Builders of walking robots and exoskeletons need a geared joint motor for hips and knees. The joint must be thin, because two of them often sit side by side in a hip. It must be light, because the leg swings it. A foot that lands hard must be able to turn the joint backwards, and the controller must be able to judge torque from motor current. There is no need to hold position without current.

The customer supplies the driver, its angle sensor and its rear cap. We supply the motor with bare leads, a winding temperature signal, and a rear side ready for the driver boards. The motor bolts to an aluminium robot frame, which also takes its heat.

| Item | Target or limit |
|---|---|
| Volume | 1,500 a year |
| Output torque | 7.5 N m rated, 22 N m short peak |
| Top output speed | 320 rpm |
| Supply | 48 V, 7 A rated, 22 A peak |
| Backlash at output | 15 arcmin at most |
| Load on output face, static, each alone | 900 N radial, 225 N axial |
| Overall size, without loose leads | 110 mm across, 40 mm long |
| Mass | 450 g at most |
| Surroundings | -20 to 80 °C |
| Robot frame (given) | flat face, eight M3 screws on a 92 mm circle, 60 mm opening |
| Next link (given) | six M3 screws on a 25 mm circle; three holes for 4 mm drive pins on a 20 mm circle, 3 mm deep |
| Driver boards (given) | four M2 points on each of 33, 44 and 52 mm circles; three M2.5 on a 43 mm circle |
| Angle sensor (given) | on the board's centre, 1.2 to 1.75 mm high, reads a magnet across 0.5 to 2 mm of air |

---

**What the leg asks for**

1. *Governing loads.* The peak is 22 N m. The 900 N acts on the output face, ahead of every bearing, so it also tilts the output. At 320 rpm the output turns at 33.5 rad/s.

**Torque in 40 mm of length**

2. *One low gear ratio, 8:1.* The motor then gives 22 / 8 = 2.75 N m at peak, and turns at up to 2,560 rpm. On a magnetic gap 81 mm across and 8 mm long, that is 68 N over 2,036 mm², or 33 kPa.
   - Direct drive at the same 33 kPa needs eight times the gap volume. Even with the 94 mm gap that the 110 mm limit leaves, the stack alone would be about 48 mm long.
   - A 50:1 strain-wave gear would spin the rotor at 16,000 rpm. Its friction and reflected inertia would hide the foot's forces from the current.

3. *Gears inside the stator.* The gearbox is 23.2 mm long from carrier to output face, and the drum with its cover is 24 mm. End to end they make 47 mm. A wider, shorter motor saves only about 2 mm, so the gears go into the stator's 63 mm bore. The length is then 36.1 mm.

4. *Rotor outside.* With 9 mm of stator outside the gap instead, the gap shrinks from 81 to about 70 mm, and torque falls by a quarter. The price is a longer way for the stator's heat, through its seat into the front wall and the robot frame.

**Gears on the drive-pin circle**

5. *The drive pins are the planet shafts.* The next link wants three 4 mm pins on a 20 mm circle. Three planets on those same pins need no second set of shafts. Each pin carries 22 / (3 × 0.010) = 733 N at peak, and each mesh half of that, 367 N.

6. *Teeth 12, 36 and 84 at module 0.4.* The ratio is 1 + 84/12 = 8.
   - Module 0.5 with 10, 30 and 70 teeth would give 10 mm centres directly. But (70 + 10) / 3 is no whole number, so three evenly spaced planets would not assemble.
   - Module 0.4 gives 9.6 mm centres. Profile shifts of 0.6, 0.538 and 1.677 spread them to 10 mm and thicken the small sun's teeth.

7. *Case-hardened 16MnCr5 for all gears.* Sun flank pressure is estimated at 1,050 MPa at rated torque and 1,790 MPa at peak, against an endurance limit of about 1,500 MPa. The peak is therefore a short-time rating.

8. *Pins held at both ends.* With 8.9 mm between flange and carrier, 733 N at the planet's middle bends a pin to about 255 MPa. Held in the flange alone it would see about 590 MPa and tilt its planet. Planets run on K4x7x7 needle cages, which keep back-driving friction low.

9. *The ring is centred once.* It takes seven eighths of the torque, 19 N m. Its 50 mm pilot centres it, and eight M2.5 screws clamp it. Two 2 mm dowels key it, with 2.15 mm holes in the ring filled with retaining compound, so they cannot pull it off centre. If the dowels took all the torque, each would see 418 N, or 133 MPa of shear.

**Carrying 900 N ahead of the bearings**

10. *One 6806 bearing in front, one 6706 behind.* The front bearing's middle lies 8.2 mm behind the output face, and the rear bearing 13 mm further back. The front one takes 900 × 21.2 / 13 = 1,468 N against a static rating of about 2,900 N, and the rear one 568 N against 950 N. A single 6706 in front, placed as far forward as possible, would carry 1,231 N. Two side by side have 1,900 N between them, but do not share evenly: the outer one might see 930 to 1,050 N. The 6806 makes retainer, ring gear and screw circle 5 mm wider.

11. *Both directions held.* The front bearing's inner ring is shut in between flange and carrier, and its outer ring between retainer and ring gear.

**A light rotor round a fixed stator**

12. *42 poles, 36 slots.* At top speed the iron sees 21 × 2,560 / 60 = 896 Hz, so the stack is 23 insulated sheets of 0.35 mm M270-35A. Each tooth has 13 turns of 0.56 mm wire, with twelve coils in series a phase, in star.

13. *Aluminium spokes, steel yoke.* Magnets of 5 x 8 x 1.5 mm sit in a yoke with a 1 mm wall, 0.37 mm off the stator. The yoke is pressed on a 6061-T6 plate with eight spokes.

14. *The sun's teeth are its spline.* They run on into the rotor hub, shortened, and are pressed in. The shaft needs no neck, and sees about 180 MPa of shear on its 4.28 mm root circle.

15. *Rotor bearings.* An MR104 sits in the output flange and a 6700 in the cover. A wave washer pushes the rotor forward with about 8 N, which takes up its end play.

**Leads and driver side**

16. *Leads past a spinning rim.* Three phase leads and two thermistor leads leave the winding at the front, pass the rotor in a bulge of the housing, and run inward along the cover to a rear window. Silicone holds them in the bulge. In the window they turn on a slant, which gives a 4.2 mm bend radius where the depth alone would not. A sleeve guards them there.

17. *Encoder magnet.* It ends 2.7 mm from the board, leaving 1.5 mm of air at a 1.2 mm sensor and 0.95 mm at a 1.75 mm one. A hard blow along the axis can press the wave washer flat and take 0.3 mm of that. At 2.5 mm from the board, only 0.45 mm would then be left at the taller sensor.

**Making 1,500 a year**

- Housing and cover: turned and milled from 6061-T6. Most of their walls are 1 to 1.2 mm and most bores are fits, so a casting would need nearly all the same cuts.
- Retainer, flange and carrier: turned, with the related seats in one chucking. The carrier is 7075-T6 for its slender pillars.
- Ring gear: broached, so its teeth run right through.
- Planets and sun: hobbed, hardened, then ground on their seats.
- Laminations: 34,500 a year suit a progressive die.
- Yoke: turned from S355 tube.
- Bought: bearings, needle cages, pins, washers, magnets, thermistor, screws, dowels, brass posts.

**Assembly and service**

1. Bond, coat and wind the stack; bond it on its seat from behind; bed the leads.
2. Put in the ring gear from the front, turn it until the dowels drop through, and bond them.
3. Build the gearbox on the flange: pins, bearings, washers, cages, planets, shims, carrier, grease, retainer.
4. Lower it in and tighten the eight screws. Bond in the rear bearing where it comes to lie.
5. Press sun and yoke to the rotor plate, bond in the magnets, and add the rear bearing and the encoder magnet. Guide the rotor in from behind. The sun is nearly 4 mm in mesh before the magnets reach the stator.
6. Fit the wave washer and cover with four screws, then the sleeve and board posts.

For service, the cover comes off with four screws once the sleeve's bond is cut. Two notches let the encoder magnet be lifted out.

**Check against the brief**

| Target | Verdict |
|---|---|
| 7.5 / 22 N m | To be tested. A phase is about 4.2 m of wire, 0.30 ohm at 20 °C and 0.37 ohm at 80 °C. At an estimated 1 N m per ampere, rated torque in 80 °C surroundings makes at least 1.5 × 7.5² × 0.37 = 31 W of heat, and peak about 269 W, so seconds only. |
| 320 rpm | To be tested; about 39 V between lines on the same estimate, without load. Rated current adds 2.8 V × 1.73 = 5 V, and the winding's inductance, still to be worked out, takes more of the 48 V. |
| 48 V, 7 / 22 A | To be tested with the torque |
| Turned back by the foot, torque read from current | To be tested; the low ratio and the needle cages favour both |
| 15 arcmin | To be tested; about 12.6 expected on average. The loosest pairing of teeth, needles and pins has yet to be worked out, as the limit holds for every joint. |
| 900 N radial | Met by the static ratings, and still to be tested: the front bearing takes 1,468 N of about 2,900 N, and the rear one 568 N of 950 N. |
| 225 N axial | Met: 8 % of the front bearing's static rating |
| 110 x 40 mm | Met: 97 mm over the ribs, 36.1 mm from post tips to pin tips |
| 450 g | To be weighed; about 440 g estimated, some 40 g of it for the larger front bearing and the wider parts round it |
| -20 to 80 °C | To be tested. The yoke keeps a few micrometres of grip at -20 °C in the loosest pair. |
| Frame, link and board patterns | Met: eight M3 on 92 mm and a 59 mm boss for the 60 mm opening; six M3 on 25 mm; four M2 on each of 33, 44 and 52 mm, and three M2.5 on 43 mm; the pins stand 2.6 mm proud, for holes 3 mm deep |
| Sensor air gap | Met: 0.95 to 1.5 mm, within 0.5 to 2 mm, while the washer holds the rotor forward. Hard blows along the axis can press the washer flat, 0.3 mm further, and leave 0.95 - 0.3 = 0.65 mm at the taller sensor; to be tested there. |
| 1,500 a year | Not shown yet: the processes are chosen for it, but machining and winding hours need a sum |

Trade-offs I accept: 900 N is a static limit at the output face, not a running load or one to set further out. The joint goes limp without current, and a wearer can fall: that I do not accept. Shorting the phase leads would not catch the wearer: 7.5 N m needs only 7.5 A × 0.37 ohm = 2.8 V a phase, which the joint makes at about 40 rpm, a quarter turn in 0.4 s. The exoskeleton needs a support of its own that holds the wearer when the joints go limp, tested with the power cut before anyone wears it, and our data sheet must make that a condition of use. This stays open until the exoskeleton's builder confirms such a support. The back is open to dust and water until the driver's cap is on.

design.py (build123d, millimetres) builds the pieces and their assembly, and ends with product, the parts list, where each made piece names the folder of its shop programs. Its other words: bodies: what moves as one, the first standing still; joins: how the copies of a body hold; joints: a tree, each at 0 in the pose drawn; flexible: thin and springy; couples: gears, screws, belts and cables; cables: drawn only; order: each copy with the way it comes from, and how far; show: about six seconds of the product at work; stands: false if it is held, hung or bolted down; mounted: what a wall, door or bench holds; planet: wheels on a carrier; part_of: the larger machine; in_place: wound, tied or threaded where it sits; carries: the load of its use; yearly: how many are made in a year; spec: the ratings, loads, sizes and flows of such a product; drives: what moves each axis; tools: tool points with their payload; tolerances: datums, sizes and fits that matter, by piece. Part 1 of 2:

FILE: design.py
"""Planetary robot joint motor the version without driver: 48 V outrunner, 8:1, 7.5 N m rated, 22 N m peak."""
from math import acos, atan, atan2, cos, degrees, dist, pi, radians, sin, sqrt, tan

from build123d import *


# Round pieces are built about the joint's axis, at their heights above the tips of the board posts.
EDGE = 0.3  # edge break and lead-in
LEAD_IN = 0.5  # at seats that are entered blind
MOUTH = 0.2  # countersink at tapped holes, and the edge of small bought parts
BEARING_GRIP = 0.01  # k5 journals and N7 seats
TIP_PLAY, SLIDE_PLAY, SLIP_PLAY = 0.005, 0.01, 0.02  # the sun's g5 journal, seats that slide, and seats that are bonded
PILOT_PLAY = 0.01  # the pilots of ring gear, retainer and cover keep ring, carrier and sun on one axis
BOND_LINE, STATOR_BOND = 0.03, 0.06  # a side
PITCH = {2: 0.4, 2.5: 0.45, 3: 0.5}  # ISO metric coarse
DRILL_POINT, REAM_STOCK = 140, 0.2

# Housing
DRUM_D = 90
DRUM_REAR, DRUM_FRONT = 5.5, 28
DRUM_BORE, DRUM_FLOOR = 87.8, 26.8
RIBS, RIB_D, RIB_CIRCLE, RIB_AT = 8, 5, 92, 22.5  # mounting face: eight M3 on a 92 circle
RIB_THREAD = 3
RIB_TAPPED = 8
BLEND_R = 3.5
BULGE_TOP, BULGE_W, BULGE_H, BULGE_SLOPE, BULGE_R = 47.5, 11, 5, 60, 1
CHANNEL_W, CHANNEL_TOP, CHANNEL_R = 10, 46.4, 2.7  # takes the leads past the rotor
BOSS_D, BOSS_FRONT = 54, 33
CONE_D, STEP_D, STEP_FRONT = 59, 56, 29.3
GEARBOX_D = 51
HUB_D, HUB_END_D, HUB_STEP, HUB_REAR = 53, 50, 13.5, 10.3
SEAT_BORE, SEAT_REAR, SEAT_SHOULDER_D = 60.8, 14.5, 65  # stator seat

# Gears: the profile shifts spread the centres to the circle of the drive pins
MODULE, PRESSURE_ANGLE = 0.4, 20
SUN_TEETH, PLANET_TEETH, RING_TEETH = 12, 36, 84
SUN_SHIFT, PLANET_SHIFT, RING_SHIFT = 0.6, 0.538, 1.677
SUN_TIP_D, PLANET_TIP_D, RING_TIP_D = 6, 15.55, 34.1  # contact ratios 1.27 at the sun and 1.44 at the ring
BACKLASH = 0.01  # off each tooth of sun and planets
RING_BACKLASH = 0.02  # off the ring's teeth, which stay as quenched
RATIO = 1 + RING_TEETH / SUN_TEETH
PLANETS, PIN_CIRCLE = 3, 20
RING_D, RING_REAR, RING_FRONT = 50, 14.5, 21.8
DOWELS, DOWEL_D, DOWEL_L, DOWEL_CIRCLE, DOWEL_AT = 2, 2, 10, 46, 22.5  # key the clamped ring gear to the housing
DOWEL_SEAT_D, DOWEL_SUNK = DOWEL_D + SLIP_PLAY, 3
DOWEL_BED_D = 2.15  # wide in the ring gear and filled with retaining compound: only the pilot centres it
LIGHTENING_HOLES = 2  # between two screws of the ring gear, where there is no dowel
PLANET_EDGE, PLANET_PLAY = 0.15, 0.1  # its chamfers and its end play
SHIM_D, SHIM_T, WASHER_T = 8, 0.3, 1.5  # behind each planet (DIN 988) and in front of it
PIN_D = 4
PIN_L = 25.8  # DIN 5402 needle rollers: the drive pins run on as the planets' inner raceways
PIN_SEAT_D, PIN_BED_D = 3.985, 4.05  # pressed into the flange, bonded in the carrier
RACEWAY_D = 7.005  # the middle of 7 H6, for a K4x7x7 on a pin within h5

# Bearings: bore, outside, width
OUTPUT_BEARING, OUTPUT_BEARINGS = (30, 42, 7), 1  # 6806: it sets the circle of the retainer's screws
CARRIER_BEARING = (30, 37, 4)  # 6706
SUN_BEARING = (4, 10, 4)  # MR104
ROTOR_BEARING = (10, 15, 4)  # 6700
NEEDLE_CAGE = (4, 7, 7)  # K4x7x7
RING_SHARE = 0.32  # of a bearing's section, for each ring
# The wave washer presses the rotor forward on the flange's shoulder with 8 N (680 MPa), and is flat after 0.3 (1260 MPa).
WAVE_BORE, WAVE_D, WAVE_T, WAVES = 12.6, 14.8, 0.2, 3
WAVE_FREE, WAVE_ROOM, WAVE_DRAWN = 0.85, 0.5, 0.7  # its height free, fitted and as drawn

# Retainer
RETAINER_BORE, RETAINER_SCREWS, RETAINER_THREAD = 34, 8, 2.5
RETAINER_CIRCLE = 45.5
RETAINER_SINK_D, RETAINER_SINK, RETAINER_EDGE = 4.7, 2.6, 0.1
RETAINER_HOLE_D, RETAINER_SCREW_L, RETAINER_RELIEF_D = 2.7, 20, 35.2

# Output flange and carrier
FLANGE_D, FLANGE_FRONT = 33.5, 33.5
FLANGE_CIRCLE, FLANGE_HOLES, FLANGE_THREAD = 25, 6, 3  # output face: six M3 on a 25 circle
FLANGE_HOLE_AT, CARRIER_SCREW_AT = 30, 60
FLANGE_TAPPED, FLANGE_RELIEF_D = 5.5, 12
FLANGE_BORE, RECESS_D, RECESS_DEPTH = 9, 12.5, 0.4
CARRIER_SINK_D, CARRIER_SINK = 5.8, 3.1
CARRIER_SCREW_L, CARRIER_HOLE_D = 12, 3.2
CARRIER_D, CARRIER_FLOOR, CARRIER_TAPPED = 32, 14.2, 5.7
SEAL_GAP = 0.2  # a side, between the carrier's bore and the rotor's hub: a gap seal that keeps the grease in
GREASE_GAP = 0.25  # the grease is drawn where the teeth leave it, round the pillars
POCKET_D, PILLAR_R = 17, 1  # planet pockets and the corners between them

# Stator: 36 slots, 13 turns of 0.56 wire a tooth, twelve coils in series a phase, in star
STATOR_D, STATOR_BORE, STATOR_REAR = 81, 63, 15
LAMINATIONS, LAMINATION_T = 23, 0.35  # insulated silicon steel, for 900 Hz at top speed
SLOTS, SLOT_ROOT_D, TOOTH_W, SHOE_H, SLOT_MOUTH, SLOT_R = 36, 66.4, 2.5, 0.9, 2, 0.3
COAT_T, COAT_FROM_D, COAT_TO_D = 0.2, 65.6, 80.4  # epoxy in the slots and on both end faces
COIL_FROM, COIL_L, COIL_T = 33.45, 5.75, 1.4
LINK_D, LINK_CIRCLE = 1.6, 69  # laced bundle of coil links and star point
BEAD_D, BEAD_L = 1.4, 3  # thermistor

# Rotor
POLES, MAGNET_W, MAGNET_T, MAGNET_L = 42, 5, 1.5, 8  # north and south in turn, 0.37 off the stator
YOKE_D, YOKE_BORE, YOKE_REAR, YOKE_GRIP = 86.8, 84.8, 12.5, 0.1  # still tight at -20 C
FINGER_H, NOTCH_W = 1, 5.15  # fingers on the rim space the magnets and key them to the plate
SPOKES, SPOKE_W, SPOKE_REAR, SPOKE_T, SPOKE_R = 8, 4, 8, 1.8, 1.6
DISH_FROM_D, DISH_TO_D, RIM_BORE = 50, 78, 82.6  # the spokes rise to clear the leads
WINDOW_TO_D = 81
ROTOR_REAR = 3
ROTOR_HUB_D, ROTOR_HUB_FRONT = 11.4, 14
SPLINE_D, SPLINE_BORE, SPLINE_GRIP = 5.4, 4.6, 0.02  # the sun's teeth run on, shortened, as a spline that is pressed into the hub
CENTRE_HOLE_D, CENTRE_HOLE_L = 2, 2
PRY_D, PRY_AT = 2, 105  # two notches beside the encoder magnet, by which it is lifted out
ENCODER_D, ENCODER_T, ENCODER_SEAT_D = 6, 2.5, 6.1
ENCODER_REAR = 2.7  # over the board: 1.5 of air at a TSSOP sensor, 0.95 at an SOP-8, and 0.3 less with the wave washer flat

# Rear cover
COVER_REAR, COVER_BOSS_REAR, COVER_BOSS_D, OPENING_D = 4, 2.5, 55, 49
COVER_FRONT, COVER_FLOOR, SPIGOT_BORE = 7, 5.2, 85.4
COVER_HUB_D, COVER_LIP_D, COVER_LIP = 18, 13, 0.6
ARMS, ARM_W, ARM_AT, WINDOW_R = 4, 4.5, 45, 2.2
ARM_REAR, ARM_STEP_D = 5, 37  # the arms are thicker under the posts
LUGS, LUG_W, LUG_CIRCLE, LUG_AT, LUG_THREAD = 3, 5, 43, 30, 2.5
POST_CIRCLE, SENSOR_CIRCLE, CAP_CIRCLE, BOARD_THREAD = 44, 33, 52, 2  # for the optional driver and its cap
POST_D, POST_L = 3.5, 4
COVER_HOLE_D, SCREWED_RIBS = 3.2, (1, 2, 5, 6)
POST_STUD, POST_TAPPED, COVER_SCREW_L = 3, 3, 8

# Leads: they never flex in use; they turn round the window's edge on a slant, which gives the bend its radius
PHASE_D, SENSOR_D = 1.4, 0.7  # 20 and 30 AWG, fine-stranded, FEP
LEADS = {"U": (-2.2, -2.7, PHASE_D), "NTC+": (-1.1, -1.6, SENSOR_D), "NTC-": (-0.35, -0.9, SENSOR_D),
         "V": (0.75, 0.2, PHASE_D), "W": (2.2, 2.7, PHASE_D)}  # x in the bulge, x in the sleeve, diameter
LEAD_BEND = 3 * PHASE_D
BED_T, BED_REAR, BED_L = 2.1, 10, 10  # it ends behind the rotor's rim, so that a taut lead stays clear
SLEEVE_W, SLEEVE_H, SLEEVE_WALL, SLEEVE_SWELL = 7.6, 2, 0.25, 1
SLEEVE_X, SLEEVE_Y, SLEEVE_OUT = -1.3, 24, 1.5  # where the turn ends, and the straight end after it
SLEEVE_IN, GROOVE_TOP = 3.5, 31
BEAD_AT = (-0.7, 37)

OUTPUT_AT = 70.5
SUN_AT = RATIO * OUTPUT_AT
PLANET_AT = OUTPUT_AT * (1 - RING_TEETH / PLANET_TEETH) + 180 / PLANET_TEETH

# Heights that follow
OUTPUT_SHOULDER = RING_FRONT + OUTPUT_BEARINGS * OUTPUT_BEARING[2]
CARRIER_REAR, CARRIER_SHOULDER = HUB_REAR, HUB_REAR + CARRIER_BEARING[2]
CARRIER_BORE = ROTOR_HUB_D + 2 * SEAL_GAP
PLANET_FACE = NEEDLE_CAGE[2]
PLANET_REAR = CARRIER_FLOOR + SHIM_T + PLANET_PLAY / 2
FLANGE_REAR = CARRIER_FLOOR + SHIM_T + PLANET_FACE + PLANET_PLAY + WASHER_T
SUN_TIP = FLANGE_FRONT - 3
SUN_REAR, SUN_FRONT = ENCODER_REAR + ENCODER_T, SUN_TIP - SUN_BEARING[2]
STACK = LAMINATIONS * LAMINATION_T
STATOR_FRONT = STATOR_REAR + STACK
COIL_FRONT = STATOR_FRONT + COAT_T + COIL_T
YOKE_FRONT = STATOR_REAR + MAGNET_L
LEADS_INSIDE, LEADS_OUTSIDE = COVER_FLOOR + BOND_LINE + SLEEVE_H / 2, COVER_BOSS_REAR - BOND_LINE - SLEEVE_H / 2
LEADS_DOWN = CHANNEL_TOP - PHASE_D / 2 - 0.2
LEADS_DROP = LEADS_INSIDE - LEADS_OUTSIDE
LEADS_SLANT = sqrt((2 * LEAD_BEND) ** 2 - LEADS_DROP ** 2)
WAVE_REAR = COVER_BOSS_REAR + COVER_LIP
ROTOR_BEARING_REAR = WAVE_REAR + WAVE_ROOM
ROTOR_SHOULDER = ROTOR_BEARING_REAR + ROTOR_BEARING[2]

# Turned sections: (diameter, height) or (diameter, height, chamfer)
HOUSING_SECTION = [
    (CARRIER_BEARING[1] + SLIP_PLAY, HUB_REAR, EDGE), (CARRIER_BEARING[1] + SLIP_PLAY, RING_REAR), (RING_D, RING_REAR), (RING_D, RING_FRONT - 1),
    (GEARBOX_D, RING_FRONT - LEAD_IN), (GEARBOX_D, BOSS_FRONT, EDGE),
    (BOSS_D, BOSS_FRONT, EDGE), (BOSS_D, STEP_FRONT), (STEP_D, STEP_FRONT), (CONE_D, DRUM_FRONT),
    (SEAT_SHOULDER_D, DRUM_FRONT), (SEAT_SHOULDER_D, STATOR_FRONT), (STATOR_BORE - 2 * STATOR_BOND, STATOR_FRONT),
    (STATOR_BORE - 2 * STATOR_BOND, SEAT_REAR, EDGE), (SEAT_BORE, SEAT_REAR), (SEAT_BORE, DRUM_FLOOR),
    (HUB_D, DRUM_FLOOR), (HUB_D, HUB_STEP), (HUB_END_D, HUB_STEP), (HUB_END_D, HUB_REAR)]
COVER_SECTION = [
    (COVER_LIP_D, COVER_BOSS_REAR), (COVER_LIP_D, WAVE_REAR), (ROTOR_BEARING[1] + SLIDE_PLAY, WAVE_REAR),
    (ROTOR_BEARING[1] + SLIDE_PLAY, COVER_FRONT, EDGE), (DRUM_BORE - PILOT_PLAY, COVER_FRONT, EDGE), (DRUM_BORE - PILOT_PLAY, COVER_REAR),
    (COVER_BOSS_D, COVER_REAR), (COVER_BOSS_D, COVER_BOSS_REAR)]
RETAINER_SECTION = [
    (RETAINER_BORE, BOSS_FRONT), (RETAINER_BORE, OUTPUT_SHOULDER + EDGE), (RETAINER_RELIEF_D, OUTPUT_SHOULDER),
    (OUTPUT_BEARING[1] + SLIP_PLAY, OUTPUT_SHOULDER), (OUTPUT_BEARING[1] + SLIP_PLAY, RING_FRONT, EDGE),
    (GEARBOX_D - PILOT_PLAY, RING_FRONT, LEAD_IN), (GEARBOX_D - PILOT_PLAY, BOSS_FRONT, RETAINER_EDGE)]
RING_SECTION = [
    (RING_TIP_D, RING_REAR), (RING_TIP_D, RING_FRONT, MOUTH),
    (RING_D - PILOT_PLAY, RING_FRONT, LEAD_IN), (RING_D - PILOT_PLAY, RING_REAR, LEAD_IN)]
FLANGE_SECTION = [
    (FLANGE_BORE, FLANGE_FRONT - RECESS_DEPTH, EDGE), (FLANGE_BORE, SUN_TIP), (SUN_BEARING[1] - BEARING_GRIP, SUN_TIP),
    (SUN_BEARING[1] - BEARING_GRIP, SUN_FRONT), (FLANGE_RELIEF_D, SUN_FRONT - 1),
    (FLANGE_RELIEF_D, FLANGE_REAR, EDGE), (OUTPUT_BEARING[0] + BEARING_GRIP, FLANGE_REAR, EDGE),
    (OUTPUT_BEARING[0] + BEARING_GRIP, OUTPUT_SHOULDER), (CARRIER_D, OUTPUT_SHOULDER), (FLANGE_D, OUTPUT_SHOULDER + EDGE),
    (FLANGE_D, FLANGE_FRONT, EDGE), (RECESS_D + 2 * EDGE, FLANGE_FRONT), (RECESS_D - 2 * EDGE, FLANGE_FRONT - RECESS_DEPTH)]
CARRIER_SECTION = [
    (CARRIER_BORE, FLANGE_REAR), (CARRIER_BORE, CARRIER_REAR, LEAD_IN), (CARRIER_BEARING[0] + BEARING_GRIP, CARRIER_REAR, EDGE),
    (CARRIER_BEARING[0] + BEARING_GRIP, CARRIER_SHOULDER), (CARRIER_D, CARRIER_SHOULDER), (CARRIER_D, RING_FRONT),
    (OUTPUT_BEARING[0] - SLIDE_PLAY, RING_FRONT), (OUTPUT_BEARING[0] - SLIDE_PLAY, FLANGE_REAR, EDGE)]  # the pilot in the output bearing
PLANET_SECTION = [
    (RACEWAY_D, PLANET_FACE, PLANET_EDGE), (RACEWAY_D, 0, PLANET_EDGE), (PLANET_TIP_D, 0, MOUTH), (PLANET_TIP_D, PLANET_FACE, MOUTH)]
SUN_SECTION = [
    (0, SUN_REAR), (SPLINE_D + SPLINE_GRIP, SUN_REAR, EDGE), (SPLINE_D + SPLINE_GRIP, ROTOR_HUB_FRONT),
    (SUN_TIP_D, ROTOR_HUB_FRONT), (SUN_TIP_D, SUN_FRONT, EDGE),
    (SUN_BEARING[0] - TIP_PLAY, SUN_FRONT), (SUN_BEARING[0] - TIP_PLAY, SUN_TIP, EDGE), (0, SUN_TIP)]
ROTOR_SECTION = [
    (ENCODER_SEAT_D, ROTOR_REAR), (ROTOR_BEARING[0] + BEARING_GRIP, ROTOR_REAR, EDGE), (ROTOR_BEARING[0] + BEARING_GRIP, ROTOR_SHOULDER),
    (ROTOR_HUB_D, ROTOR_SHOULDER), (ROTOR_HUB_D, SPOKE_REAR), (DISH_FROM_D, SPOKE_REAR), (DISH_TO_D, YOKE_REAR - SPOKE_T),
    (YOKE_D, YOKE_REAR - SPOKE_T, 1), (YOKE_D, YOKE_REAR), (YOKE_BORE + YOKE_GRIP, YOKE_REAR),
    (YOKE_BORE + YOKE_GRIP, STATOR_REAR - EDGE), (YOKE_BORE - EDGE, STATOR_REAR + FINGER_H), (RIM_BORE, STATOR_REAR + FINGER_H),
    (RIM_BORE, YOKE_REAR), (DISH_TO_D, YOKE_REAR), (DISH_FROM_D, SPOKE_REAR + SPOKE_T), (ROTOR_HUB_D, SPOKE_REAR + SPOKE_T),
    (ROTOR_HUB_D, ROTOR_HUB_FRONT), (SPLINE_BORE, ROTOR_HUB_FRONT, EDGE), (SPLINE_BORE, SUN_REAR), (ENCODER_SEAT_D, SUN_REAR)]
YOKE_SECTION = [(YOKE_BORE, YOKE_FRONT), (YOKE_BORE, YOKE_REAR, EDGE), (YOKE_D, YOKE_REAR), (YOKE_D, YOKE_FRONT)]

UP = (Align.CENTER, Align.CENTER, Align.MIN)


def polar(radius, angle):
    return radius * cos(radians(angle)), radius * sin(radians(angle))


def on_circle(diameter, count, start=0):
    return [polar(diameter / 2, start + k * 360 / count) for k in range(count)]


# Hole patterns
RIB_SPOTS = on_circle(RIB_CIRCLE, RIBS, RIB_AT)
RETAINER_SPOTS = on_circle(RETAINER_CIRCLE, RETAINER_SCREWS)
DOWEL_SPOTS = on_circle(DOWEL_CIRCLE, DOWELS, DOWEL_AT)
LIGHTENING_SPOTS = [spot for k, spot in enumerate(on_circle(RETAINER_CIRCLE, RETAINER_SCREWS * (LIGHTENING_HOLES + 1)))
                    if k % (LIGHTENING_HOLES + 1) and min(dist(spot, dowel) for dowel in DOWEL_SPOTS) > 2 * DOWEL_D]
PIN_SPOTS = on_circle(PIN_CIRCLE, PLANETS)
FLANGE_SPOTS = on_circle(FLANGE_CIRCLE, FLANGE_HOLES, FLANGE_HOLE_AT)
CARRIER_SPOTS = on_circle(FLANGE_CIRCLE, PLANETS, CARRIER_SCREW_AT)
POST_SPOTS = on_circle(POST_CIRCLE, ARMS, ARM_AT)
SENSOR_SPOTS = on_circle(SENSOR_CIRCLE, ARMS, ARM_AT)
CAP_SPOTS = on_circle(CAP_CIRCLE, ARMS, ARM_AT)
LUG_SPOTS = on_circle(LUG_CIRCLE, LUGS, LUG_AT)
PRY_SPOTS = on_circle(ENCODER_D, 2, PRY_AT)


def at_height(spots, z):
    return [(x, y, z) for x, y in spots]


def chamfered(section):
    """The corners of a turned section as (radius, height), with its chamfers cut."""
    corners, points = [Vector(row[0] / 2, row[1]) for row in section], []
    for k, row in enumerate(section):
        neighbours = corners[k - 1], corners[(k + 1) % len(corners)]
        points += [corners[k] + (n - corners[k]).normalized() * row[2] for n in neighbours] if len(row) > 2 else [corners[k]]
    return [(p.X, p.Y) for p in points]


def half_section(section):
    with BuildSketch(Plane.XZ) as sketch:
        with BuildLine():
            Polyline(chamfered(section), close=True)
        make_face()
    return sketch.sketch


def point_length(d):
    return d / 2 / tan(radians(DRILL_POINT / 2))


def drilled_depth(thread, tapped):
    """To the drill's tip, under a blind thread."""
    return tapped + 1.6 * PITCH[thread] + point_length(thread - PITCH[thread])


def blind_hole(d, depth, core, tip):
    """The room of a tapped or reamed blind hole with the drilled hole under it, from z = 0 down."""
    with BuildPart() as room:
        revolve(half_section([(0, 0), (d, 0), (d, -depth), (core, -depth), (core, point_length(core) - tip), (0, -tip)]), Axis.Z)
    return room.part


def blind_thread(thread, tapped):
    return blind_hole(thread, tapped, thread - PITCH[thread], drilled_depth(thread, tapped))


def root_diameter(teeth, shift):
    return MODULE * (teeth + 2 * shift - 2.5)


def gear_outline(teeth, shift, inner_d, outer_d, thinning, start=0):
    """Involute teeth between two diameters, the first at the angle start."""
    alpha, pitch_r = radians(PRESSURE_ANGLE), MODULE * teeth / 2
    base_r, inner, outer = pitch_r * cos(alpha), inner_d / 2, outer_d / 2
    at_base = (MODULE * (pi / 2 + 2 * shift * tan(alpha)) - thinning) / (2 * pitch_r) + tan(alpha) - alpha
    first, last = (tan(acos(min(base_r / r, 0.999))) for r in (inner, outer))
    rolls = [first + (last - first) * k / 4 for k in range(5)]
    flank = [(base_r * sqrt(1 + t * t), degrees(at_base - t + atan(t))) for t in rolls]
    foot = flank[0][1]
    edges = []
    for k in range(teeth):
        middle = start + k * 360 / teeth
        for side in (-1, 1):
            edges.append(Edge.make_spline([Vector(polar(r, middle + side * a)) for r, a in flank]))
            if inner < base_r:
                edges.append(Edge.make_line(polar(inner, middle + side * foot), polar(flank[0][0], middle + side * foot)))
        edges.append(Edge.make_three_point_arc(*(polar(outer, middle + side * flank[-1][1]) for side in (-1, 0, 1))))
        edges.append(Edge.make_three_point_arc(*(polar(inner, middle + a) for a in (foot, 180 / teeth, 360 / teeth - foot))))
    return Face(Wire.combine(edges)[0])


def ring_gear_room():
    """What the broach takes out of the ring gear."""
    root_d = MODULE * (RING_TEETH + 2 * RING_SHIFT + 2.2)
    return gear_outline(RING_TEETH, RING_SHIFT, RING_TIP_D - 0.2, root_d, -RING_BACKLASH, 180 / RING_TEETH)


def spline_room():
    """What the broach takes out of the rotor's hub: the sun's section, a little thinner."""
    return gear_outline(SUN_TEETH, SUN_SHIFT, SPLINE_BORE - 0.06, SPLINE_D, BACKLASH + SPLINE_GRIP / 2)


def corners_on(sketch, diameter):
    return [v for v in sketch.vertices() if abs(Vector(v).length - diameter / 2) < 0.01]


def drum_outline():
    """The drum with its eight ribs and the cable bulge."""
    with BuildSketch() as sketch:
        Circle(DRUM_D / 2)
        with Locations(RIB_SPOTS):
            Circle(RIB_D / 2)
        with Locations((0, BULGE_TOP)):
            Trapezoid(BULGE_W + 2 * BULGE_H / tan(radians(BULGE_SLOPE)), BULGE_H, BULGE_SLOPE, align=(Align.CENTER, Align.MAX))
        fillet([v for v in corners_on(sketch, DRUM_D) if abs(v.Y) > 1], BLEND_R)
        fillet(sketch.vertices().group_by(Axis.Y)[-1], BULGE_R)
    return sketch.sketch


def lead_channel():
    with BuildSketch() as sketch:
        with Locations((0, CHANNEL_TOP)):
            RectangleRounded(CHANNEL_W, CHANNEL_W, CHANNEL_R, align=(Align.CENTER, Align.MAX))
    return sketch.sketch


def lead_groove():
    with BuildSketch() as sketch:
        with Locations((SLEEVE_X + LEADS_SLANT, GROOVE_TOP)):
            RectangleRounded(CHANNEL_W, GROOVE_TOP - OPENING_D / 2 + CHANNEL_W / 2, WINDOW_R, align=(Align.CENTER, Align.MAX))
    return sketch.sketch


def lead_turn(angle):
    """Place and heading in the middle of the leads, from 0 (inside the cover) to 180 degrees (outside) round their slanted half circle."""
    across, inward = Vector(LEADS_SLANT, 0, LEADS_DROP) / 2, Vector(0, -LEAD_BEND, 0)
    c, s = polar(1, angle)
    return Vector(SLEEVE_X, SLEEVE_Y, LEADS_OUTSIDE) + across * (1 + c) + inward * s, (inward * c - across * s).normalized()


def cover_windows():
    """Four windows between the arms; two lugs lean on an arm, the third stands alone."""
    with BuildSketch() as sketch:
        Circle(OPENING_D / 2)
        Circle(COVER_HUB_D / 2, mode=Mode.SUBTRACT)
        with PolarLocations(0, ARMS // 2, ARM_AT, 180):
            Rectangle(COVER_BOSS_D, ARM_W, mode=Mode.SUBTRACT)
        with PolarLocations(LUG_CIRCLE / 2 + LUG_W, LUGS, LUG_AT):
            SlotCenterToCenter(2 * LUG_W, LUG_W, mode=Mode.SUBTRACT)
        for lug, arm in ((LUG_AT, ARM_AT), (180 - ARM_AT, 180 - LUG_AT)):
            inner, outer = (LUG_CIRCLE - LUG_W) / 2, COVER_BOSS_D / 2
            with BuildLine():
                CenterArc((0, 0), inner, lug, arm - lug)
                Polyline(polar(inner, arm), polar(outer, arm), polar(outer, lug), polar(inner, lug))
            make_face(mode=Mode.SUBTRACT)
        offset(amount=-WINDOW_R)
        offset(amount=WINDOW_R)
    return sketch.sketch


def rotor_window():
    """The window between the spoke on +x and the next."""
    half = 180 / SPOKES
    apex = Vector(polar(SPOKE_W / 2 / sin(radians(half)), half))
    with BuildSketch() as sketch:
        Polygon(apex, apex + polar(YOKE_D, 0), apex + polar(YOKE_D, 2 * half), align=None)
        Circle(WINDOW_TO_D / 2, mode=Mode.INTERSECT)
        fillet(sketch.vertices(), SPOKE_R)
    return sketch.sketch


def carrier_pillars():
    with BuildSketch() as sketch:
        Circle(CARRIER_D / 2 + EDGE)
        Circle(CARRIER_BORE / 2, mode=Mode.SUBTRACT)
        with Locations(PIN_SPOTS):
            Circle(POCKET_D / 2, mode=Mode.SUBTRACT)
        offset(amount=-PILLAR_R)
        offset(amount=PILLAR_R)
    return sketch.sketch


def stator_slot():
    """Corners (x, y, radius) of the slot on +x, with its mouth run out past the rim."""
    half = 180 / SLOTS
    side = [Vector(along, -TOOTH_W / 2).rotate(Axis.Z, half) for along in (SLOT_ROOT_D / 2, STATOR_D / 2 - SHOE_H)]
    upper = [(side[0].X, side[0].Y, SLOT_R), (side[1].X, side[1].Y, SLOT_R),
             (side[1].X, SLOT_MOUTH / 2, SLOT_R), (STATOR_D / 2 + 1, SLOT_MOUTH / 2, SLOT_R)]
    return [(x, -y, r) for x, y, r in upper] + upper[::-1]


def stator_outline(bore, outside, coat=0):
    with BuildSketch() as slot:
        Polygon([corner[:2] for corner in stator_slot()], align=None)
        fillet(slot.vertices(), SLOT_R)
        if coat:
            offset(amount=-coat)
    with BuildSketch() as sketch:
        Circle(outside / 2)
        Circle(bore / 2, mode=Mode.SUBTRACT)
        with PolarLocations(0, SLOTS, 180 / SLOTS):
            add(slot.sketch, mode=Mode.SUBTRACT)
    return sketch.sketch


def make_housing():
    with BuildPart() as part:
        extrude(Pos(Z=DRUM_REAR) * drum_outline(), DRUM_FRONT - DRUM_REAR)
        chamfer(part.edges().group_by(Axis.Z)[-1], EDGE)
        revolve(half_section([(0, DRUM_REAR), (DRUM_BORE + 2 * EDGE, DRUM_REAR), (DRUM_BORE, DRUM_REAR + EDGE), (DRUM_BORE, DRUM_FLOOR),
                              (STEP_D, DRUM_FLOOR), (STEP_D, DRUM_FRONT), (0, DRUM_FRONT)]), Axis.Z, mode=Mode.SUBTRACT)
        extrude(Pos(Z=DRUM_REAR) * lead_channel(), DRUM_FLOOR - DRUM_REAR, mode=Mode.SUBTRACT)
        revolve(half_section(HOUSING_SECTION), Axis.Z)
        # The ribs are drilled through and tapped from both ends.
        with Locations(at_height(RIB_SPOTS, DRUM_FRONT)):
            Hole((RIB_THREAD - PITCH[RIB_THREAD]) / 2)
            CounterSinkHole(RIB_THREAD / 2, RIB_THREAD / 2 + MOUTH, RIB_TAPPED, 90)
        with Locations(at_height(RIB_SPOTS, DRUM_REAR)):
            Cylinder(RIB_THREAD / 2, RIB_TAPPED, align=UP, mode=Mode.SUBTRACT)
        with Locations(at_height(RETAINER_SPOTS, RING_REAR)):
            Hole(RETAINER_THREAD / 2, RING_REAR - HUB_REAR)
        with Locations(at_height(DOWEL_SPOTS, RING_REAR)):
            Hole((DOWEL_D - REAM_STOCK) / 2, RING_REAR - HUB_REAR)
            Hole(DOWEL_SEAT_D / 2, DOWEL_SUNK)
    return part.part


def make_rear_cover():
    with BuildPart() as part:
        extrude(Pos(Z=COVER_REAR) * drum_outline(), DRUM_REAR - COVER_REAR)
        Cylinder(OPENING_D / 2, COVER_FRONT, align=UP, mode=Mode.SUBTRACT)
        revolve(half_section(COVER_SECTION), Axis.Z)
        # Inside, the plate is thinned, and a way is cut for the leads.
        with BuildSketch(Plane.XY.offset(COVER_FLOOR)):
            Circle(SPIGOT_BORE / 2)
            Circle(COVER_BOSS_D / 2, mode=Mode.SUBTRACT)
            add(lead_groove())
        extrude(amount=COVER_FRONT - COVER_FLOOR, mode=Mode.SUBTRACT)
        with Locations((0, SPIGOT_BORE / 2, DRUM_REAR)):
            Box(CHANNEL_W, CHANNEL_W, COVER_FRONT - DRUM_REAR, align=UP, mode=Mode.SUBTRACT)
        # Outside, the arms lie deeper than ring and hub.
        for d, floor in ((OPENING_D, POST_L), (ARM_STEP_D, ARM_REAR)):
            with BuildSketch():
                Circle(d / 2)
                Circle(COVER_HUB_D / 2, mode=Mode.SUBTRACT)
            extrude(amount=floor, mode=Mode.SUBTRACT)
        revolve(half_section([(OPENING_D, COVER_BOSS_REAR), (OPENING_D + 2 * EDGE, COVER_BOSS_REAR), (OPENING_D, COVER_BOSS_REAR + EDGE)]),
                Axis.Z, mode=Mode.SUBTRACT)
        extrude(cover_windows(), COVER_FRONT, dir=(0, 0, 1), mode=Mode.SUBTRACT)
        for spots, d in ((RIB_SPOTS, COVER_HOLE_D), (POST_SPOTS + SENSOR_SPOTS + CAP_SPOTS, BOARD_THREAD), (LUG_SPOTS, LUG_THREAD)):
            with Locations(at_height(spots, COVER_FRONT)):
                Hole(d / 2)
    return part.part


def make_bearing_retainer():
    with BuildPart() as part:
        revolve(half_section(RETAINER_SECTION), Axis.Z)
        with Locations(at_height(RETAINER_SPOTS, BOSS_FRONT)):
            CounterBoreHole(RETAINER_HOLE_D / 2, RETAINER_SINK_D / 2, RETAINER_SINK)
    return part.part


def make_ring_gear():
    with BuildPart() as part:
        revolve(half_section(RING_SECTION), Axis.Z)
        extrude(ring_gear_room(), RING_FRONT, dir=(0, 0, 1), mode=Mode.SUBTRACT)
        for spots, d in ((RETAINER_SPOTS, RETAINER_HOLE_D), (DOWEL_SPOTS, DOWEL_BED_D)):
            with Locations(at_height(spots, RING_FRONT)):
                CounterSinkHole(d / 2, d / 2 + MOUTH, counter_sink_angle=90)
        with Locations(at_height(LIGHTENING_SPOTS, RING_FRONT)):
            Hole(RETAINER_HOLE_D / 2)
    return part.part


def make_output_flange():
    thread = blind_thread(FLANGE_THREAD, FLANGE_TAPPED)
    with BuildPart() as part:
        revolve(half_section(FLANGE_SECTION), Axis.Z)
        with Locations(at_height(PIN_SPOTS, FLANGE_FRONT)):
            CounterSinkHole(PIN_SEAT_D / 2, PIN_D / 2 + EDGE, counter_sink_angle=90)
        with Locations(at_height(CARRIER_SPOTS, FLANGE_FRONT)):
            CounterBoreHole(CARRIER_HOLE_D / 2, CARRIER_SINK_D / 2, CARRIER_SINK)
        with Locations(at_height(FLANGE_SPOTS, FLANGE_FRONT)):
            add(thread, mode=Mode.SUBTRACT)
            CounterSinkHole(FLANGE_THREAD / 2, FLANGE_THREAD / 2 + MOUTH, FLANGE_TAPPED, 90)
    return part.part


def make_planet_carrier():
    pillars, thread = carrier_pillars(), blind_thread(FLANGE_THREAD, CARRIER_TAPPED)
    with BuildPart() as part:
        revolve(half_section(CARRIER_SECTION), Axis.Z)
        # Three pillars stand between the planets; they centre in the output bearing's inner ring, and shut it in.
        with BuildSketch(Plane.XY.offset(CARRIER_FLOOR)):
            Circle(CARRIER_D)
            add(pillars, mode=Mode.SUBTRACT)
        extrude(amount=FLANGE_REAR - CARRIER_FLOOR, mode=Mode.SUBTRACT)
        with Locations(at_height(PIN_SPOTS, CARRIER_FLOOR)):
            CounterSinkHole(PIN_BED_D / 2, PIN_D / 2 + EDGE, counter_sink_angle=90)
        with Locations(at_height(CARRIER_SPOTS, FLANGE_REAR)):
            add(thread, mode=Mode.SUBTRACT)
    return part.part


def make_gear_grease():
    """One of three charges, put in round the pillars."""
    with BuildSketch() as pillars:
        add(carrier_pillars())
        Circle(CARRIER_D / 2, mode=Mode.INTERSECT)
    with BuildSketch() as room:
        Circle(RING_TIP_D / 2 - GREASE_GAP)
        Circle(SUN_TIP_D / 2 + GREASE_GAP, mode=Mode.SUBTRACT)
        with Locations(PIN_SPOTS):
            Circle(PLANET_TIP_D / 2 + GREASE_GAP, mode=Mode.SUBTRACT)
        add(pillars.sketch, mode=Mode.SUBTRACT)
    with BuildPart() as part:
        extrude(Pos(Z=PLANET_REAR) * room.faces().sort_by(Axis.X)[0], PLANET_FACE, dir=(0, 0, 1))
    return part.part


def make_planet():
    teeth = gear_outline(PLANET_TEETH, PLANET_SHIFT, root_diameter(PLANET_TEETH, PLANET_SHIFT), PLANET_TIP_D + 0.1, BACKLASH)
    with BuildPart() as part:
        revolve(half_section(PLANET_SECTION), Axis.Z)
        extrude(teeth, PLANET_FACE, dir=(0, 0, 1), mode=Mode.INTERSECT)
    return part.part


def make_sun_shaft():
    teeth = gear_outline(SUN_TEETH, SUN_SHIFT, root_diameter(SUN_TEETH, SUN_SHIFT), SUN_TIP_D + 0.1, BACKLASH)
    with BuildPart() as part:
        revolve(half_section(SUN_SECTION), Axis.Z)
        # The teeth run from the rear end to the journal, so the hob needs no neck.
        extrude(teeth, SUN_TIP, dir=(0, 0, 1), mode=Mode.INTERSECT)
        for end, way in ((SUN_TIP, -1), (SUN_REAR, 1)):
            floor = end + way * CENTRE_HOLE_L
            revolve(half_section([(0, end), (CENTRE_HOLE_D, end), (CENTRE_HOLE_D, floor), (0, floor + way * point_length(CENTRE_HOLE_D))]),
                    Axis.Z, mode=Mode.SUBTRACT)
    return part.part


def make_rotor_plate():
    window = rotor_window()
    with BuildPart() as part:
        revolve(half_section(ROTOR_SECTION), Axis.Z)
        with BuildSketch():
            with PolarLocations(0, SPOKES, PRY_AT):
                add(window)
        extrude(amount=STATOR_REAR, mode=Mode.SUBTRACT)
        with BuildSketch(Plane.XY.offset(STATOR_REAR)):
            with PolarLocations(RIM_BORE / 2, POLES):
                Rectangle(NOTCH_W, NOTCH_W)
        extrude(amount=FINGER_H, mode=Mode.SUBTRACT)
        with Locations(PRY_SPOTS):
            Cylinder(PRY_D / 2, SUN_REAR, align=UP, mode=Mode.SUBTRACT)
        extrude(spline_room(), ROTOR_HUB_FRONT, dir=(0, 0, 1), mode=Mode.SUBTRACT)
    return part.part


def make_rotor_yoke():
    with BuildPart() as part:
        revolve(half_section(YOKE_SECTION), Axis.Z)
    return part.part


def make_stator_lamination():
    with BuildPart() as part:
        extrude(stator_outline(STATOR_BORE, STATOR_D), LAMINATION_T)
    return part.part


def make_slot_insulation():
    """Epoxy, fused on the stack before it is wound; the bore, the seat's shoulder and the rim stay bare."""
    with BuildPart() as part:
        extrude(Pos(Z=STATOR_REAR - COAT_T) * stator_outline(COAT_FROM_D, COAT_TO_D, COAT_T), STACK + 2 * COAT_T)
        extrude(Pos(Z=STATOR_REAR) * stator_outline(STATOR_BORE, STATOR_D), STACK, mode=Mode.SUBTRACT)
    return part.part


def make_stator_winding():
    wide, high = TOOTH_W + 2 * COAT_T, STACK + 2 * COAT_T
    with BuildPart() as coil:
        with BuildSketch(Plane.YZ.offset(COIL_FROM)):
            with Locations((0, STATOR_REAR + STACK / 2)):
                RectangleRounded(wide + 2 * COIL_T, high + 2 * COIL_T, 1.5 * COIL_T)
                Rectangle(wide, high, mode=Mode.SUBTRACT)
        extrude(amount=COIL_L)
    with BuildPart() as part:
        with PolarLocations(0, SLOTS):
            add(coil.part)
        with BuildSketch(Plane.XY.offset(COIL_FRONT - 0.1)):
            Circle((LINK_CIRCLE + LINK_D) / 2)
            Circle((LINK_CIRCLE - LINK_D) / 2, mode=Mode.SUBTRACT)
        extrude(amount=LINK_D)
    return part.part


def make_pole_magnet():
    with BuildPart() as part:
        with BuildSketch():
            Circle(YOKE_BORE / 2 - BOND_LINE)
            Circle(YOKE_BORE / 2 - BOND_LINE - MAGNET_T, mode=Mode.SUBTRACT)
            Rectangle(YOKE_D, MAGNET_W, align=(Align.MIN, Align.CENTER), mode=Mode.INTERSECT)
        extrude(amount=MAGNET_L)
    return part.part


def make_thermistor():
    with BuildPart() as part:
        Box(BEAD_D, BEAD_L, BEAD_D, align=UP)
        fillet(part.edges().filter_by(Axis.Y), EDGE)
    return part.part


def make_lead_sleeve():
    """Heat-shrink sleeve round the five leads: it guards them at the window's edge, and is bonded to both sides of it against a pull."""
    middle = lead_turn(90)[0].Z
    with BuildPart() as part:
        for wall, mode in ((0, Mode.ADD), (SLEEVE_WALL, Mode.SUBTRACT)):
            sections = []
            for angle in range(0, 181, 15):
                place, swell = lead_turn(angle)[0], SLEEVE_SWELL * sin(radians(angle)) ** 2
                plane = Plane.XZ.rotated((degrees(atan2(SLEEVE_Y - place.Y, place.Z - middle)), 0, 0))
                with BuildSketch(Plane(place, plane.x_dir, plane.z_dir), mode=Mode.PRIVATE) as section:
                    SlotOverall(SLEEVE_W + swell - 2 * wall, SLEEVE_H + swell - 2 * wall)
                sections.append(section.sketch)
            loft(sections, mode=mode)
            extrude(sections[0], SLEEVE_IN, dir=(0, 1, 0), mode=mode)
            extrude(sections[-1], SLEEVE_OUT, dir=(0, 1, 0), mode=mode)
    return part.part


def make_lead_bedding():
    """Silicone in the bulge: it keeps the leads off the rotor, and a pull off the winding."""
    with BuildPart() as part:
        with BuildSketch(Plane.XY.offset(BED_REAR)):
            add(lead_channel())
            with Locations((0, CHANNEL_TOP)):
                Rectangle(CHANNEL_W, 2 * BED_T, mode=Mode.INTERSECT)
            for x, _, d in LEADS.values():
                with Locations((x, LEADS_DOWN)):
                    Circle(d / 2, mode=Mode.SUBTRACT)
        extrude(amount=BED_L)
    return part.part


def make_wave_washer():
    steps, rise = 12, (WAVE_DRAWN - WAVE_T) / 2
    with BuildPart() as wave:
        for k in range(steps + 1):
            with BuildSketch(Plane.XZ.rotated((0, 0, k * 360 / WAVES / steps))):
                with Locations(((WAVE_BORE + WAVE_D) / 4, WAVE_ROOM / 2 + rise * cos(2 * pi * k / steps))):
                    Rectangle((WAVE_D - WAVE_BORE) / 2, WAVE_T)
        loft()
    with BuildPart() as part:
        with PolarLocations(0, WAVES):
            add(wave.part)
    return part.part


def make_pin(d, length, edge):
    with BuildPart() as part:
        Cylinder(d / 2, length, align=UP)
        chamfer(part.edges().filter_by(GeomType.CIRCLE), edge)
    return part.part


def make_ring(bore, outside, width):
    with BuildPart() as part:
        Cylinder(outside / 2, width, align=UP)
        Hole(bore / 2)
    return part.part


def lands(bore, outside):
    """The diameters between which a bearing's balls run."""
    return bore + RING_SHARE * (outside - bore), outside - RING_SHARE * (outside - bore)


def make_inner_ring(bore, outside, width):
    land = lands(bore, outside)[0]
    with BuildPart() as part:
        revolve(half_section([(bore, 0, MOUTH), (land, 0), (land, width), (bore, width, MOUTH)]), Axis.Z)
    return part.part


def make_outer_ring(bore, outside, width, sunk=0.2):
    """With the room of the balls and shields, which lie sunk below its faces."""
    inner, land = lands(bore, outside)
    with BuildPart() as part:
        revolve(half_section([(outside, 0, MOUTH), (outside, width, MOUTH), (land, width), (land, width - sunk),
                              (inner + 0.1, width - sunk), (inner + 0.1, sunk), (land, sunk), (land, 0)]), Axis.Z)
    return part.part


def make_screw(d, length):
    """ISO 4762."""
    head, key = {2.5: (4.5, 2), 3: (5.5, 2.5)}[d]
    with BuildPart() as part:
        revolve(half_section([(0, -length), (d, -length, 0.12 * d), (d, 0), (head, 0), (head, d, 0.1 * d), (0, d)]), Axis.Z)
        with BuildSketch(Plane.XY.offset(d)):
            RegularPolygon(key / 2, 6, major_radius=False)
        extrude(amount=-0.55 * d, mode=Mode.SUBTRACT)
    return part.part


def make_board_post():
    with BuildPart() as part:
        revolve(half_section([(0, POST_TAPPED), (BOARD_THREAD, POST_TAPPED), (BOARD_THREAD, 0), (POST_D, 0, MOUTH), (POST_D, POST_L),
                              (BOARD_THREAD, POST_L), (BOARD_THREAD, POST_L + POST_STUD, MOUTH), (0, POST_L + POST_STUD)]), Axis.Z)
    return part.part

if __name__ == "__main__":
    output, rotor = Rot(Z=OUTPUT_AT), Rot(Z=SUN_AT)
    axles = [Pos(spot) for spot in on_circle(PIN_CIRCLE, PLANETS, OUTPUT_AT)]
    lamination, magnet, planet, post = make_stator_lamination(), make_pole_magnet(), make_planet(), make_board_post()
    planet_pin, dowel, grease = make_pin(PIN_D, PIN_L, LEAD_IN), make_pin(DOWEL_D, DOWEL_L, MOUTH), make_gear_grease()
    cage = make_ring(RACEWAY_D - (NEEDLE_CAGE[1] - NEEDLE_CAGE[0]), RACEWAY_D, NEEDLE_CAGE[2])  # its needles lie on the outer raceway
    shim, washer = make_ring(PIN_D + 0.1, SHIM_D, SHIM_T), make_ring(PIN_D + 0.1, SHIM_D, WASHER_T)
    output_inner, output_outer = make_inner_ring(*OUTPUT_BEARING), make_outer_ring(*OUTPUT_BEARING)
    output_places = [Pos(Z=OUTPUT_SHOULDER - k * OUTPUT_BEARING[2]) for k in range(1, OUTPUT_BEARINGS + 1)]
    retainer_screw = make_screw(RETAINER_THREAD, RETAINER_SCREW_L)
    carrier_screw, cover_screw = make_screw(FLANGE_THREAD, CARRIER_SCREW_L), make_screw(RIB_THREAD, COVER_SCREW_L)
    seal_bore, seal_d = lands(*CARRIER_BEARING[:2])
    seal = make_ring(seal_bore + 0.1, seal_d, 0.5)
    assembly = Compound(children=[
        Location() * make_housing(),  # Housing-1
        Location() * make_rear_cover(),  # Rear cover-1
        Location() * make_bearing_retainer(),  # Bearing retainer-1
        Location() * make_ring_gear(),  # Ring gear-1
        *[Pos(x, y, RING_REAR - DOWEL_SUNK) * dowel for x, y in DOWEL_SPOTS],  # Ring dowel
        *[Pos(x, y, BOSS_FRONT - RETAINER_SINK) * retainer_screw for x, y in RETAINER_SPOTS],  # Retainer screw
        *[Pos(*RIB_SPOTS[k], COVER_REAR) * Rot(X=180) * cover_screw for k in SCREWED_RIBS],  # Cover screw
        *[Pos(spot) * post for spot in POST_SPOTS],  # Board post
        *[Pos(Z=STATOR_REAR + k * LAMINATION_T) * lamination for k in range(LAMINATIONS)],  # Stator lamination
        Location() * make_slot_insulation(),  # Slot insulation-1
        Location() * make_stator_winding(),  # Stator winding-1
        Pos(*BEAD_AT, COIL_FRONT) * make_thermistor(),  # Thermistor-1
        Location() * make_lead_sleeve(),  # Lead sleeve-1
        Location() * make_lead_bedding(),  # Lead bedding-1
        output * make_output_flange(),  # Output flange-1
        output * make_planet_carrier(),  # Planet carrier-1
        *[output * Pos(x, y, FLANGE_FRONT - CARRIER_SINK) * carrier_screw for x, y in CARRIER_SPOTS],  # Carrier screw
        *[axle * Pos(Z=CARRIER_REAR) * planet_pin for axle in axles],  # Planet pin
        *[axle * Pos(Z=FLANGE_REAR - WASHER_T) * washer for axle in axles],  # Planet washer
        *[axle * Pos(Z=CARRIER_FLOOR) * shim for axle in axles],  # Planet shim
        *[output * Rot(Z=k * 360 / PLANETS) * grease for k in range(PLANETS)],  # Gear grease
        *[axle * Pos(Z=PLANET_REAR) * cage for axle in axles],  # Needle cage
        *[axle * Pos(Z=PLANET_REAR) * Rot(Z=PLANET_AT) * planet for axle in axles],  # Planet
        rotor * make_sun_shaft(),  # Sun shaft-1
        rotor * make_rotor_plate(),  # Rotor plate-1
        rotor * make_rotor_yoke(),  # Rotor yoke-1
        *[Rot(Z=SUN_AT + k * 360 / POLES) * Pos(Z=STATOR_REAR) * magnet for k in range(POLES)],  # Pole magnet
        Pos(Z=ENCODER_REAR) * make_pin(ENCODER_D, ENCODER_T, MOUTH),  # Encoder magnet-1
        *[place * output_inner for place in output_places],  # Output bearing inner
        *[place * output_outer for place in output_places],  # Output bearing outer
        Pos(Z=CARRIER_REAR) * make_inner_ring(*CARRIER_BEARING),  # Carrier bearing inner-1
        Pos(Z=CARRIER_REAR) * make_outer_ring(*CARRIER_BEARING, sunk=0.7),  # Carrier bearing outer-1
        *[Pos(Z=z) * seal for z in (CARRIER_REAR + 0.2, CARRIER_SHOULDER - 0.7)],  # Carrier bearing seal
        Pos(Z=SUN_FRONT) * make_inner_ring(*SUN_BEARING),  # Sun bearing inner-1
        Pos(Z=SUN_FRONT) * make_outer_ring(*SUN_BEARING),  # Sun bearing outer-1
        Pos(Z=WAVE_REAR) * make_wave_washer(),  # Wave washer-1
        Pos(Z=ROTOR_BEARING_REAR) * make_inner_ring(*ROTOR_BEARING),  # Rotor bearing inner-1
        Pos(Z=ROTOR_BEARING_REAR) * make_outer_ring(*ROTOR_BEARING),  # Rotor bearing outer-1
    ])


def copies(name, count, first=1):
    return [f"{name}-{k}" for k in range(first, first + count)]


def rings(bearing, k=1):
    return [f"{bearing} bearing inner-{k}", f"{bearing} bearing outer-{k}"]


def bearing_pieces(bearing, name, grams):
    return {f"{bearing} bearing {ring}": {"bought": name, "material": "bearing steel 100Cr6", "finish": "steel", "grams": round(grams * share, 1)}
            for ring, share in (("inner", 0.4), ("outer", 0.6))}


def from_front(*names):
    return {"put": list(names), "from": [0, 0, 1], "travel": 40}


def from_rear(*names):
    return {"put": list(names), "from": [0, 0, -1], "travel": 40}


def lead(name, colour, start, bow, tip, ride=0):
    """From the winding over the rotor's rim, down the bulge, in along the cover and out of its window to a tinned end.
    In the turn a thin lead rides so far beside the thick ones."""
    x, in_sleeve, d = LEADS[name]
    top, down, entry, end = COIL_FRONT + PHASE_D / 2 + 0.05, LEADS_DOWN, SLEEVE_X + LEADS_SLANT + in_sleeve, SLEEVE_X + in_sleeve
    outward, inward, rearward = [0, 1, 0], [0, -1, 0], [0, 0, -1]
    way = [([x, start, top], outward), ([x, down - LEAD_BEND, top], outward), ([x, down, top - LEAD_BEND], rearward),
           ([x, down, LEADS_INSIDE + LEAD_BEND], rearward), ([x, down - LEAD_BEND, LEADS_INSIDE], inward),
           ([entry, SLEEVE_Y + SLEEVE_IN, LEADS_INSIDE], inward)]
    for angle in range(0, 181, 45):
        place, heading = lead_turn(angle)
        way.append((list(place + (in_sleeve, ride * sin(radians(angle)) ** 2, 0)), list(heading)))
    way += [([end, SLEEVE_Y + SLEEVE_OUT, LEADS_OUTSIDE], outward), (bow, [tip[0] - end, tip[1] - SLEEVE_Y, 0]), (tip, [tip[0] - bow[0], tip[1] - bow[1], 0])]
    return {"d": d, "finish": f"{colour} plastic", "through": [["frame", point, heading] for point, heading in way]}


def fit(d, z, size, **more):
    """The band of a turned face, on its size as drawn."""
    return {"at": [d / 2, 0, z], "size": size, **more}


PHASE_START, SENSOR_START = (LINK_CIRCLE + LINK_D) / 2 - 0.1, BEAD_AT[1] + BEAD_L / 2
RATED_TORQUE, PEAK_TORQUE, TOP_RPM = 7.5, 22, 320
BLACK = "#232326 anodised aluminium"
AXIS = [0, 0, 1]

product = {
    "name": "Planetary robot joint motor",
    "yearly": 1500,
    "pieces": {
        "Housing": {"folder": "housing", "material": "aluminium 6061-T6", "finish": BLACK},
        "Rear cover": {"folder": "rear_cover", "material": "aluminium 6061-T6", "finish": BLACK},
        "Bearing retainer": {"folder": "bearing_retainer", "material": "aluminium 6061-T6", "finish": BLACK},
        "Output flange": {"folder": "output_flange", "material": "aluminium 6061-T6", "finish": "aluminium"},
        "Planet carrier": {"folder": "planet_carrier", "material": "aluminium 7075-T6", "finish": "aluminium"},
        "Ring gear": {"folder": "ring_gear", "material": "case-hardening steel 16MnCr5", "finish": "steel"},
        "Planet": {"folder": "planet", "material": "case-hardening steel 16MnCr5", "finish": "steel"},
        "Sun shaft": {"folder": "sun_shaft", "material": "case-hardening steel 16MnCr5", "finish": "blackened steel"},
        "Rotor plate": {"folder": "rotor_plate", "material": "aluminium 6061-T6", "finish": "aluminium"},
        "Rotor yoke": {"folder": "rotor_yoke", "material": "structural steel S355", "finish": "blackened steel"},
        "Stator lamination": {"folder": "stator_lamination", "material": "electrical steel M270-35A", "finish": "steel"},
        # Only the resin and the wire are bought: the stack is coated and wound here.
        "Slot insulation": {"bought": "epoxy resin for slot insulation, class H", "material": "epoxy resin", "finish": "dark green plastic", "grams": 2.2},
        "Stator winding": {"bought": "enamelled copper wire 0.56 class H, three-phase winding 48 V 7 A", "material": "copper", "finish": "copper", "grams": 32},
        "Thermistor": {"bought": "NTC thermistor 10k B3950", "material": "epoxy", "finish": "black plastic", "grams": 0.015},
        "Lead sleeve": {"bought": "heat-shrink sleeve 9.5 mm", "material": "rubber EPDM", "finish": "black rubber", "grams": 0.1},
        "Lead bedding": {"bought": "neutral-cure RTV silicone", "material": "silicone rubber", "finish": "black rubber", "grams": 0.1},
        "Pole magnet": {"bought": "NdFeB N45SH arc magnet 8x5x1.5", "material": "NdFeB", "finish": "nickel", "grams": 0.45},
        "Encoder magnet": {"bought": "MAGNET 6x2.5"},  # magnetised across its diameter
        # 900 N on the flange puts 1.5 kN on the output bearing and 0.6 kN on the carrier's; their static ratings are 2.9 and 0.95 kN.
        **bearing_pieces("Output", "ball bearing 6806-2RS 30x42x7", 26),
        **bearing_pieces("Carrier", "ball bearing 6706-2RS 30x37x4 C3", 6.8),
        "Carrier bearing seal": {"bought": "ball bearing 6706-2RS 30x37x4 C3", "material": "rubber NBR", "finish": "black rubber", "grams": 0.1},
        **bearing_pieces("Sun", "ball bearing MR104ZZ 4x10x4", 1.4),
        **bearing_pieces("Rotor", "ball bearing 6700ZZ 10x15x4 C3", 1.9),
        "Wave washer": {"bought": f"bearing preload wave washer {WAVE_BORE}x{WAVE_D}x{WAVE_T}, free height {WAVE_FREE}", "material": "spring steel",
                        "finish": "steel", "flexible": True, "grams": 0.07},
        "Needle cage": {"bought": "needle roller bearing K4x7x7 TN", "material": "bearing steel 100Cr6", "finish": "steel", "grams": 0.5},
        "Planet pin": {"bought": "hardened ground pin 4x25.8, needle roller DIN5402 G2", "material": "bearing steel 100Cr6", "finish": "steel", "grams": 2.5},
        "Planet washer": {"bought": "hardened ground thrust washer 4x8x1.5", "material": "bearing steel 100Cr6", "finish": "steel", "grams": 0.44},
        "Planet shim": {"bought": "shim washer DIN988 4x8x0.3", "material": "spring steel", "finish": "steel", "grams": 0.09},
        "Gear grease": {"bought": "lithium EP gear grease NLGI 2", "material": "grease", "finish": "#c9a55a plastic", "grams": 0.23},
        "Ring dowel": {"bought": "ISO2338 2x10"},
        "Retainer screw": {"bought": "ISO4762 M2.5x20", "finish": "#5c5a58 steel"},
        "Carrier screw": {"bought": "ISO4762 M3x12", "finish": "stainless steel"},
        "Cover screw": {"bought": "ISO4762 M3x8", "finish": "blackened steel"},
        "Board post": {"bought": "round brass standoff M2x4+3, male-female", "material": "brass C360", "finish": "brass", "grams": 0.3,
                       "threads": [{"male": True, "d": BOARD_THREAD, "pitch": PITCH[BOARD_THREAD], "from": [0, 0, POST_L], "to": [0, 0, POST_L + POST_STUD]},
                                   {"male": False, "d": BOARD_THREAD, "pitch": PITCH[BOARD_THREAD], "from": [0, 0, 0], "to": [0, 0, POST_TAPPED]}]},
    },
    "bodies": {
        "frame": ["Housing-1"],
        "output": ["Output flange-1", "Planet carrier-1", *copies("Carrier screw", PLANETS), *copies("Planet pin", PLANETS),
                   *copies("Planet washer", PLANETS), *copies("Planet shim", PLANETS), *copies("Gear grease", PLANETS),
                   *copies("Output bearing inner", OUTPUT_BEARINGS), "Carrier bearing inner-1", "Sun bearing outer-1"],
        "rotor": ["Sun shaft-1", "Rotor plate-1", "Rotor yoke-1", *copies("Pole magnet", POLES),
                  "Encoder magnet-1", "Sun bearing inner-1", "Rotor bearing inner-1"],
        **{f"planet {k}": [f"Planet-{k}", f"Needle cage-{k}"] for k in range(1, PLANETS + 1)},
    },
    # Glue is varnish in the stack and winding, retaining compound at round seats, dowels and pins, epoxy at slots and magnets, and silicone at the leads.
    "joins": [
        *[[name, "Housing-1", "glue"] for name in copies("Stator lamination", LAMINATIONS)],
        *[[f"Stator lamination-{k}", f"Stator lamination-{k + 1}", "glue"] for k in range(1, LAMINATIONS)],
        ["Slot insulation-1", f"Stator lamination-{LAMINATIONS}", "glue"],
        ["Stator winding-1", "Slot insulation-1", "glue"],
        ["Thermistor-1", "Stator winding-1", "glue"],
        ["Lead sleeve-1", "Rear cover-1", "glue"],
        ["Lead bedding-1", "Housing-1", "glue"],
        *[[name, other, "glue"] for name in copies("Ring dowel", DOWELS) for other in ("Housing-1", "Ring gear-1")],
        *[[name, "Output flange-1", "press"] for name in copies("Planet pin", PLANETS)],
        *[[name, "Planet carrier-1", "glue"] for name in copies("Planet pin", PLANETS)],
        *[[name, "Output flange-1", "press"] for name in copies("Output bearing inner", OUTPUT_BEARINGS)],
        *[[name, "Bearing retainer-1", "glue"] for name in copies("Output bearing outer", OUTPUT_BEARINGS)],
        ["Sun bearing outer-1", "Output flange-1", "press"],
        ["Carrier bearing outer-1", "Housing-1", "glue"],
        ["Carrier bearing inner-1", "Planet carrier-1", "press"],
        ["Rotor bearing inner-1", "Rotor plate-1", "press"],
        ["Sun shaft-1", "Rotor plate-1", "press"],
        ["Rotor yoke-1", "Rotor plate-1", "press"],
        *[[name, "Rotor yoke-1", "glue"] for name in copies("Pole magnet", POLES)],
        ["Encoder magnet-1", "Rotor plate-1", "glue"],
    ],
    "joints": [
        {"name": "output", "type": "hinge", "on": "frame", "moves": "output", "at": [0, 0, RING_FRONT], "axis": AXIS},
        {"name": "rotor", "type": "hinge", "on": "frame", "moves": "rotor", "at": [0, 0, ROTOR_SHOULDER], "axis": AXIS},
        *[{"name": f"planet {k}", "type": "hinge", "on": "output", "moves": f"planet {k}", "at": [x, y, PLANET_REAR], "axis": AXIS}
          for k, (x, y) in enumerate(on_circle(PIN_CIRCLE, PLANETS, OUTPUT_AT), 1)],
    ],
    "couples": [
        *[{"follows": f"planet {k}", "drive": "output", "ratio": -RING_TEETH / PLANET_TEETH, "between": [f"Planet-{k}", "Ring gear-1"], "planet": True}
          for k in range(1, PLANETS + 1)],
        {"follows": "rotor", "drive": "output", "ratio": RATIO, "between": ["Sun shaft-1", "Planet-1"], "planet": True},
    ],
    "drives": [{"joint": "output", "by": ["Stator winding-1", "Rotor yoke-1"], "rated": RATED_TORQUE, "peak": PEAK_TORQUE,
                "speed": 6 * TOP_RPM, "brake": False}],
    "tools": [{"on": "Output flange-1", "at": [0, 0, FLANGE_FRONT], "payload_kg": 23}],  # the 225 N axial rating
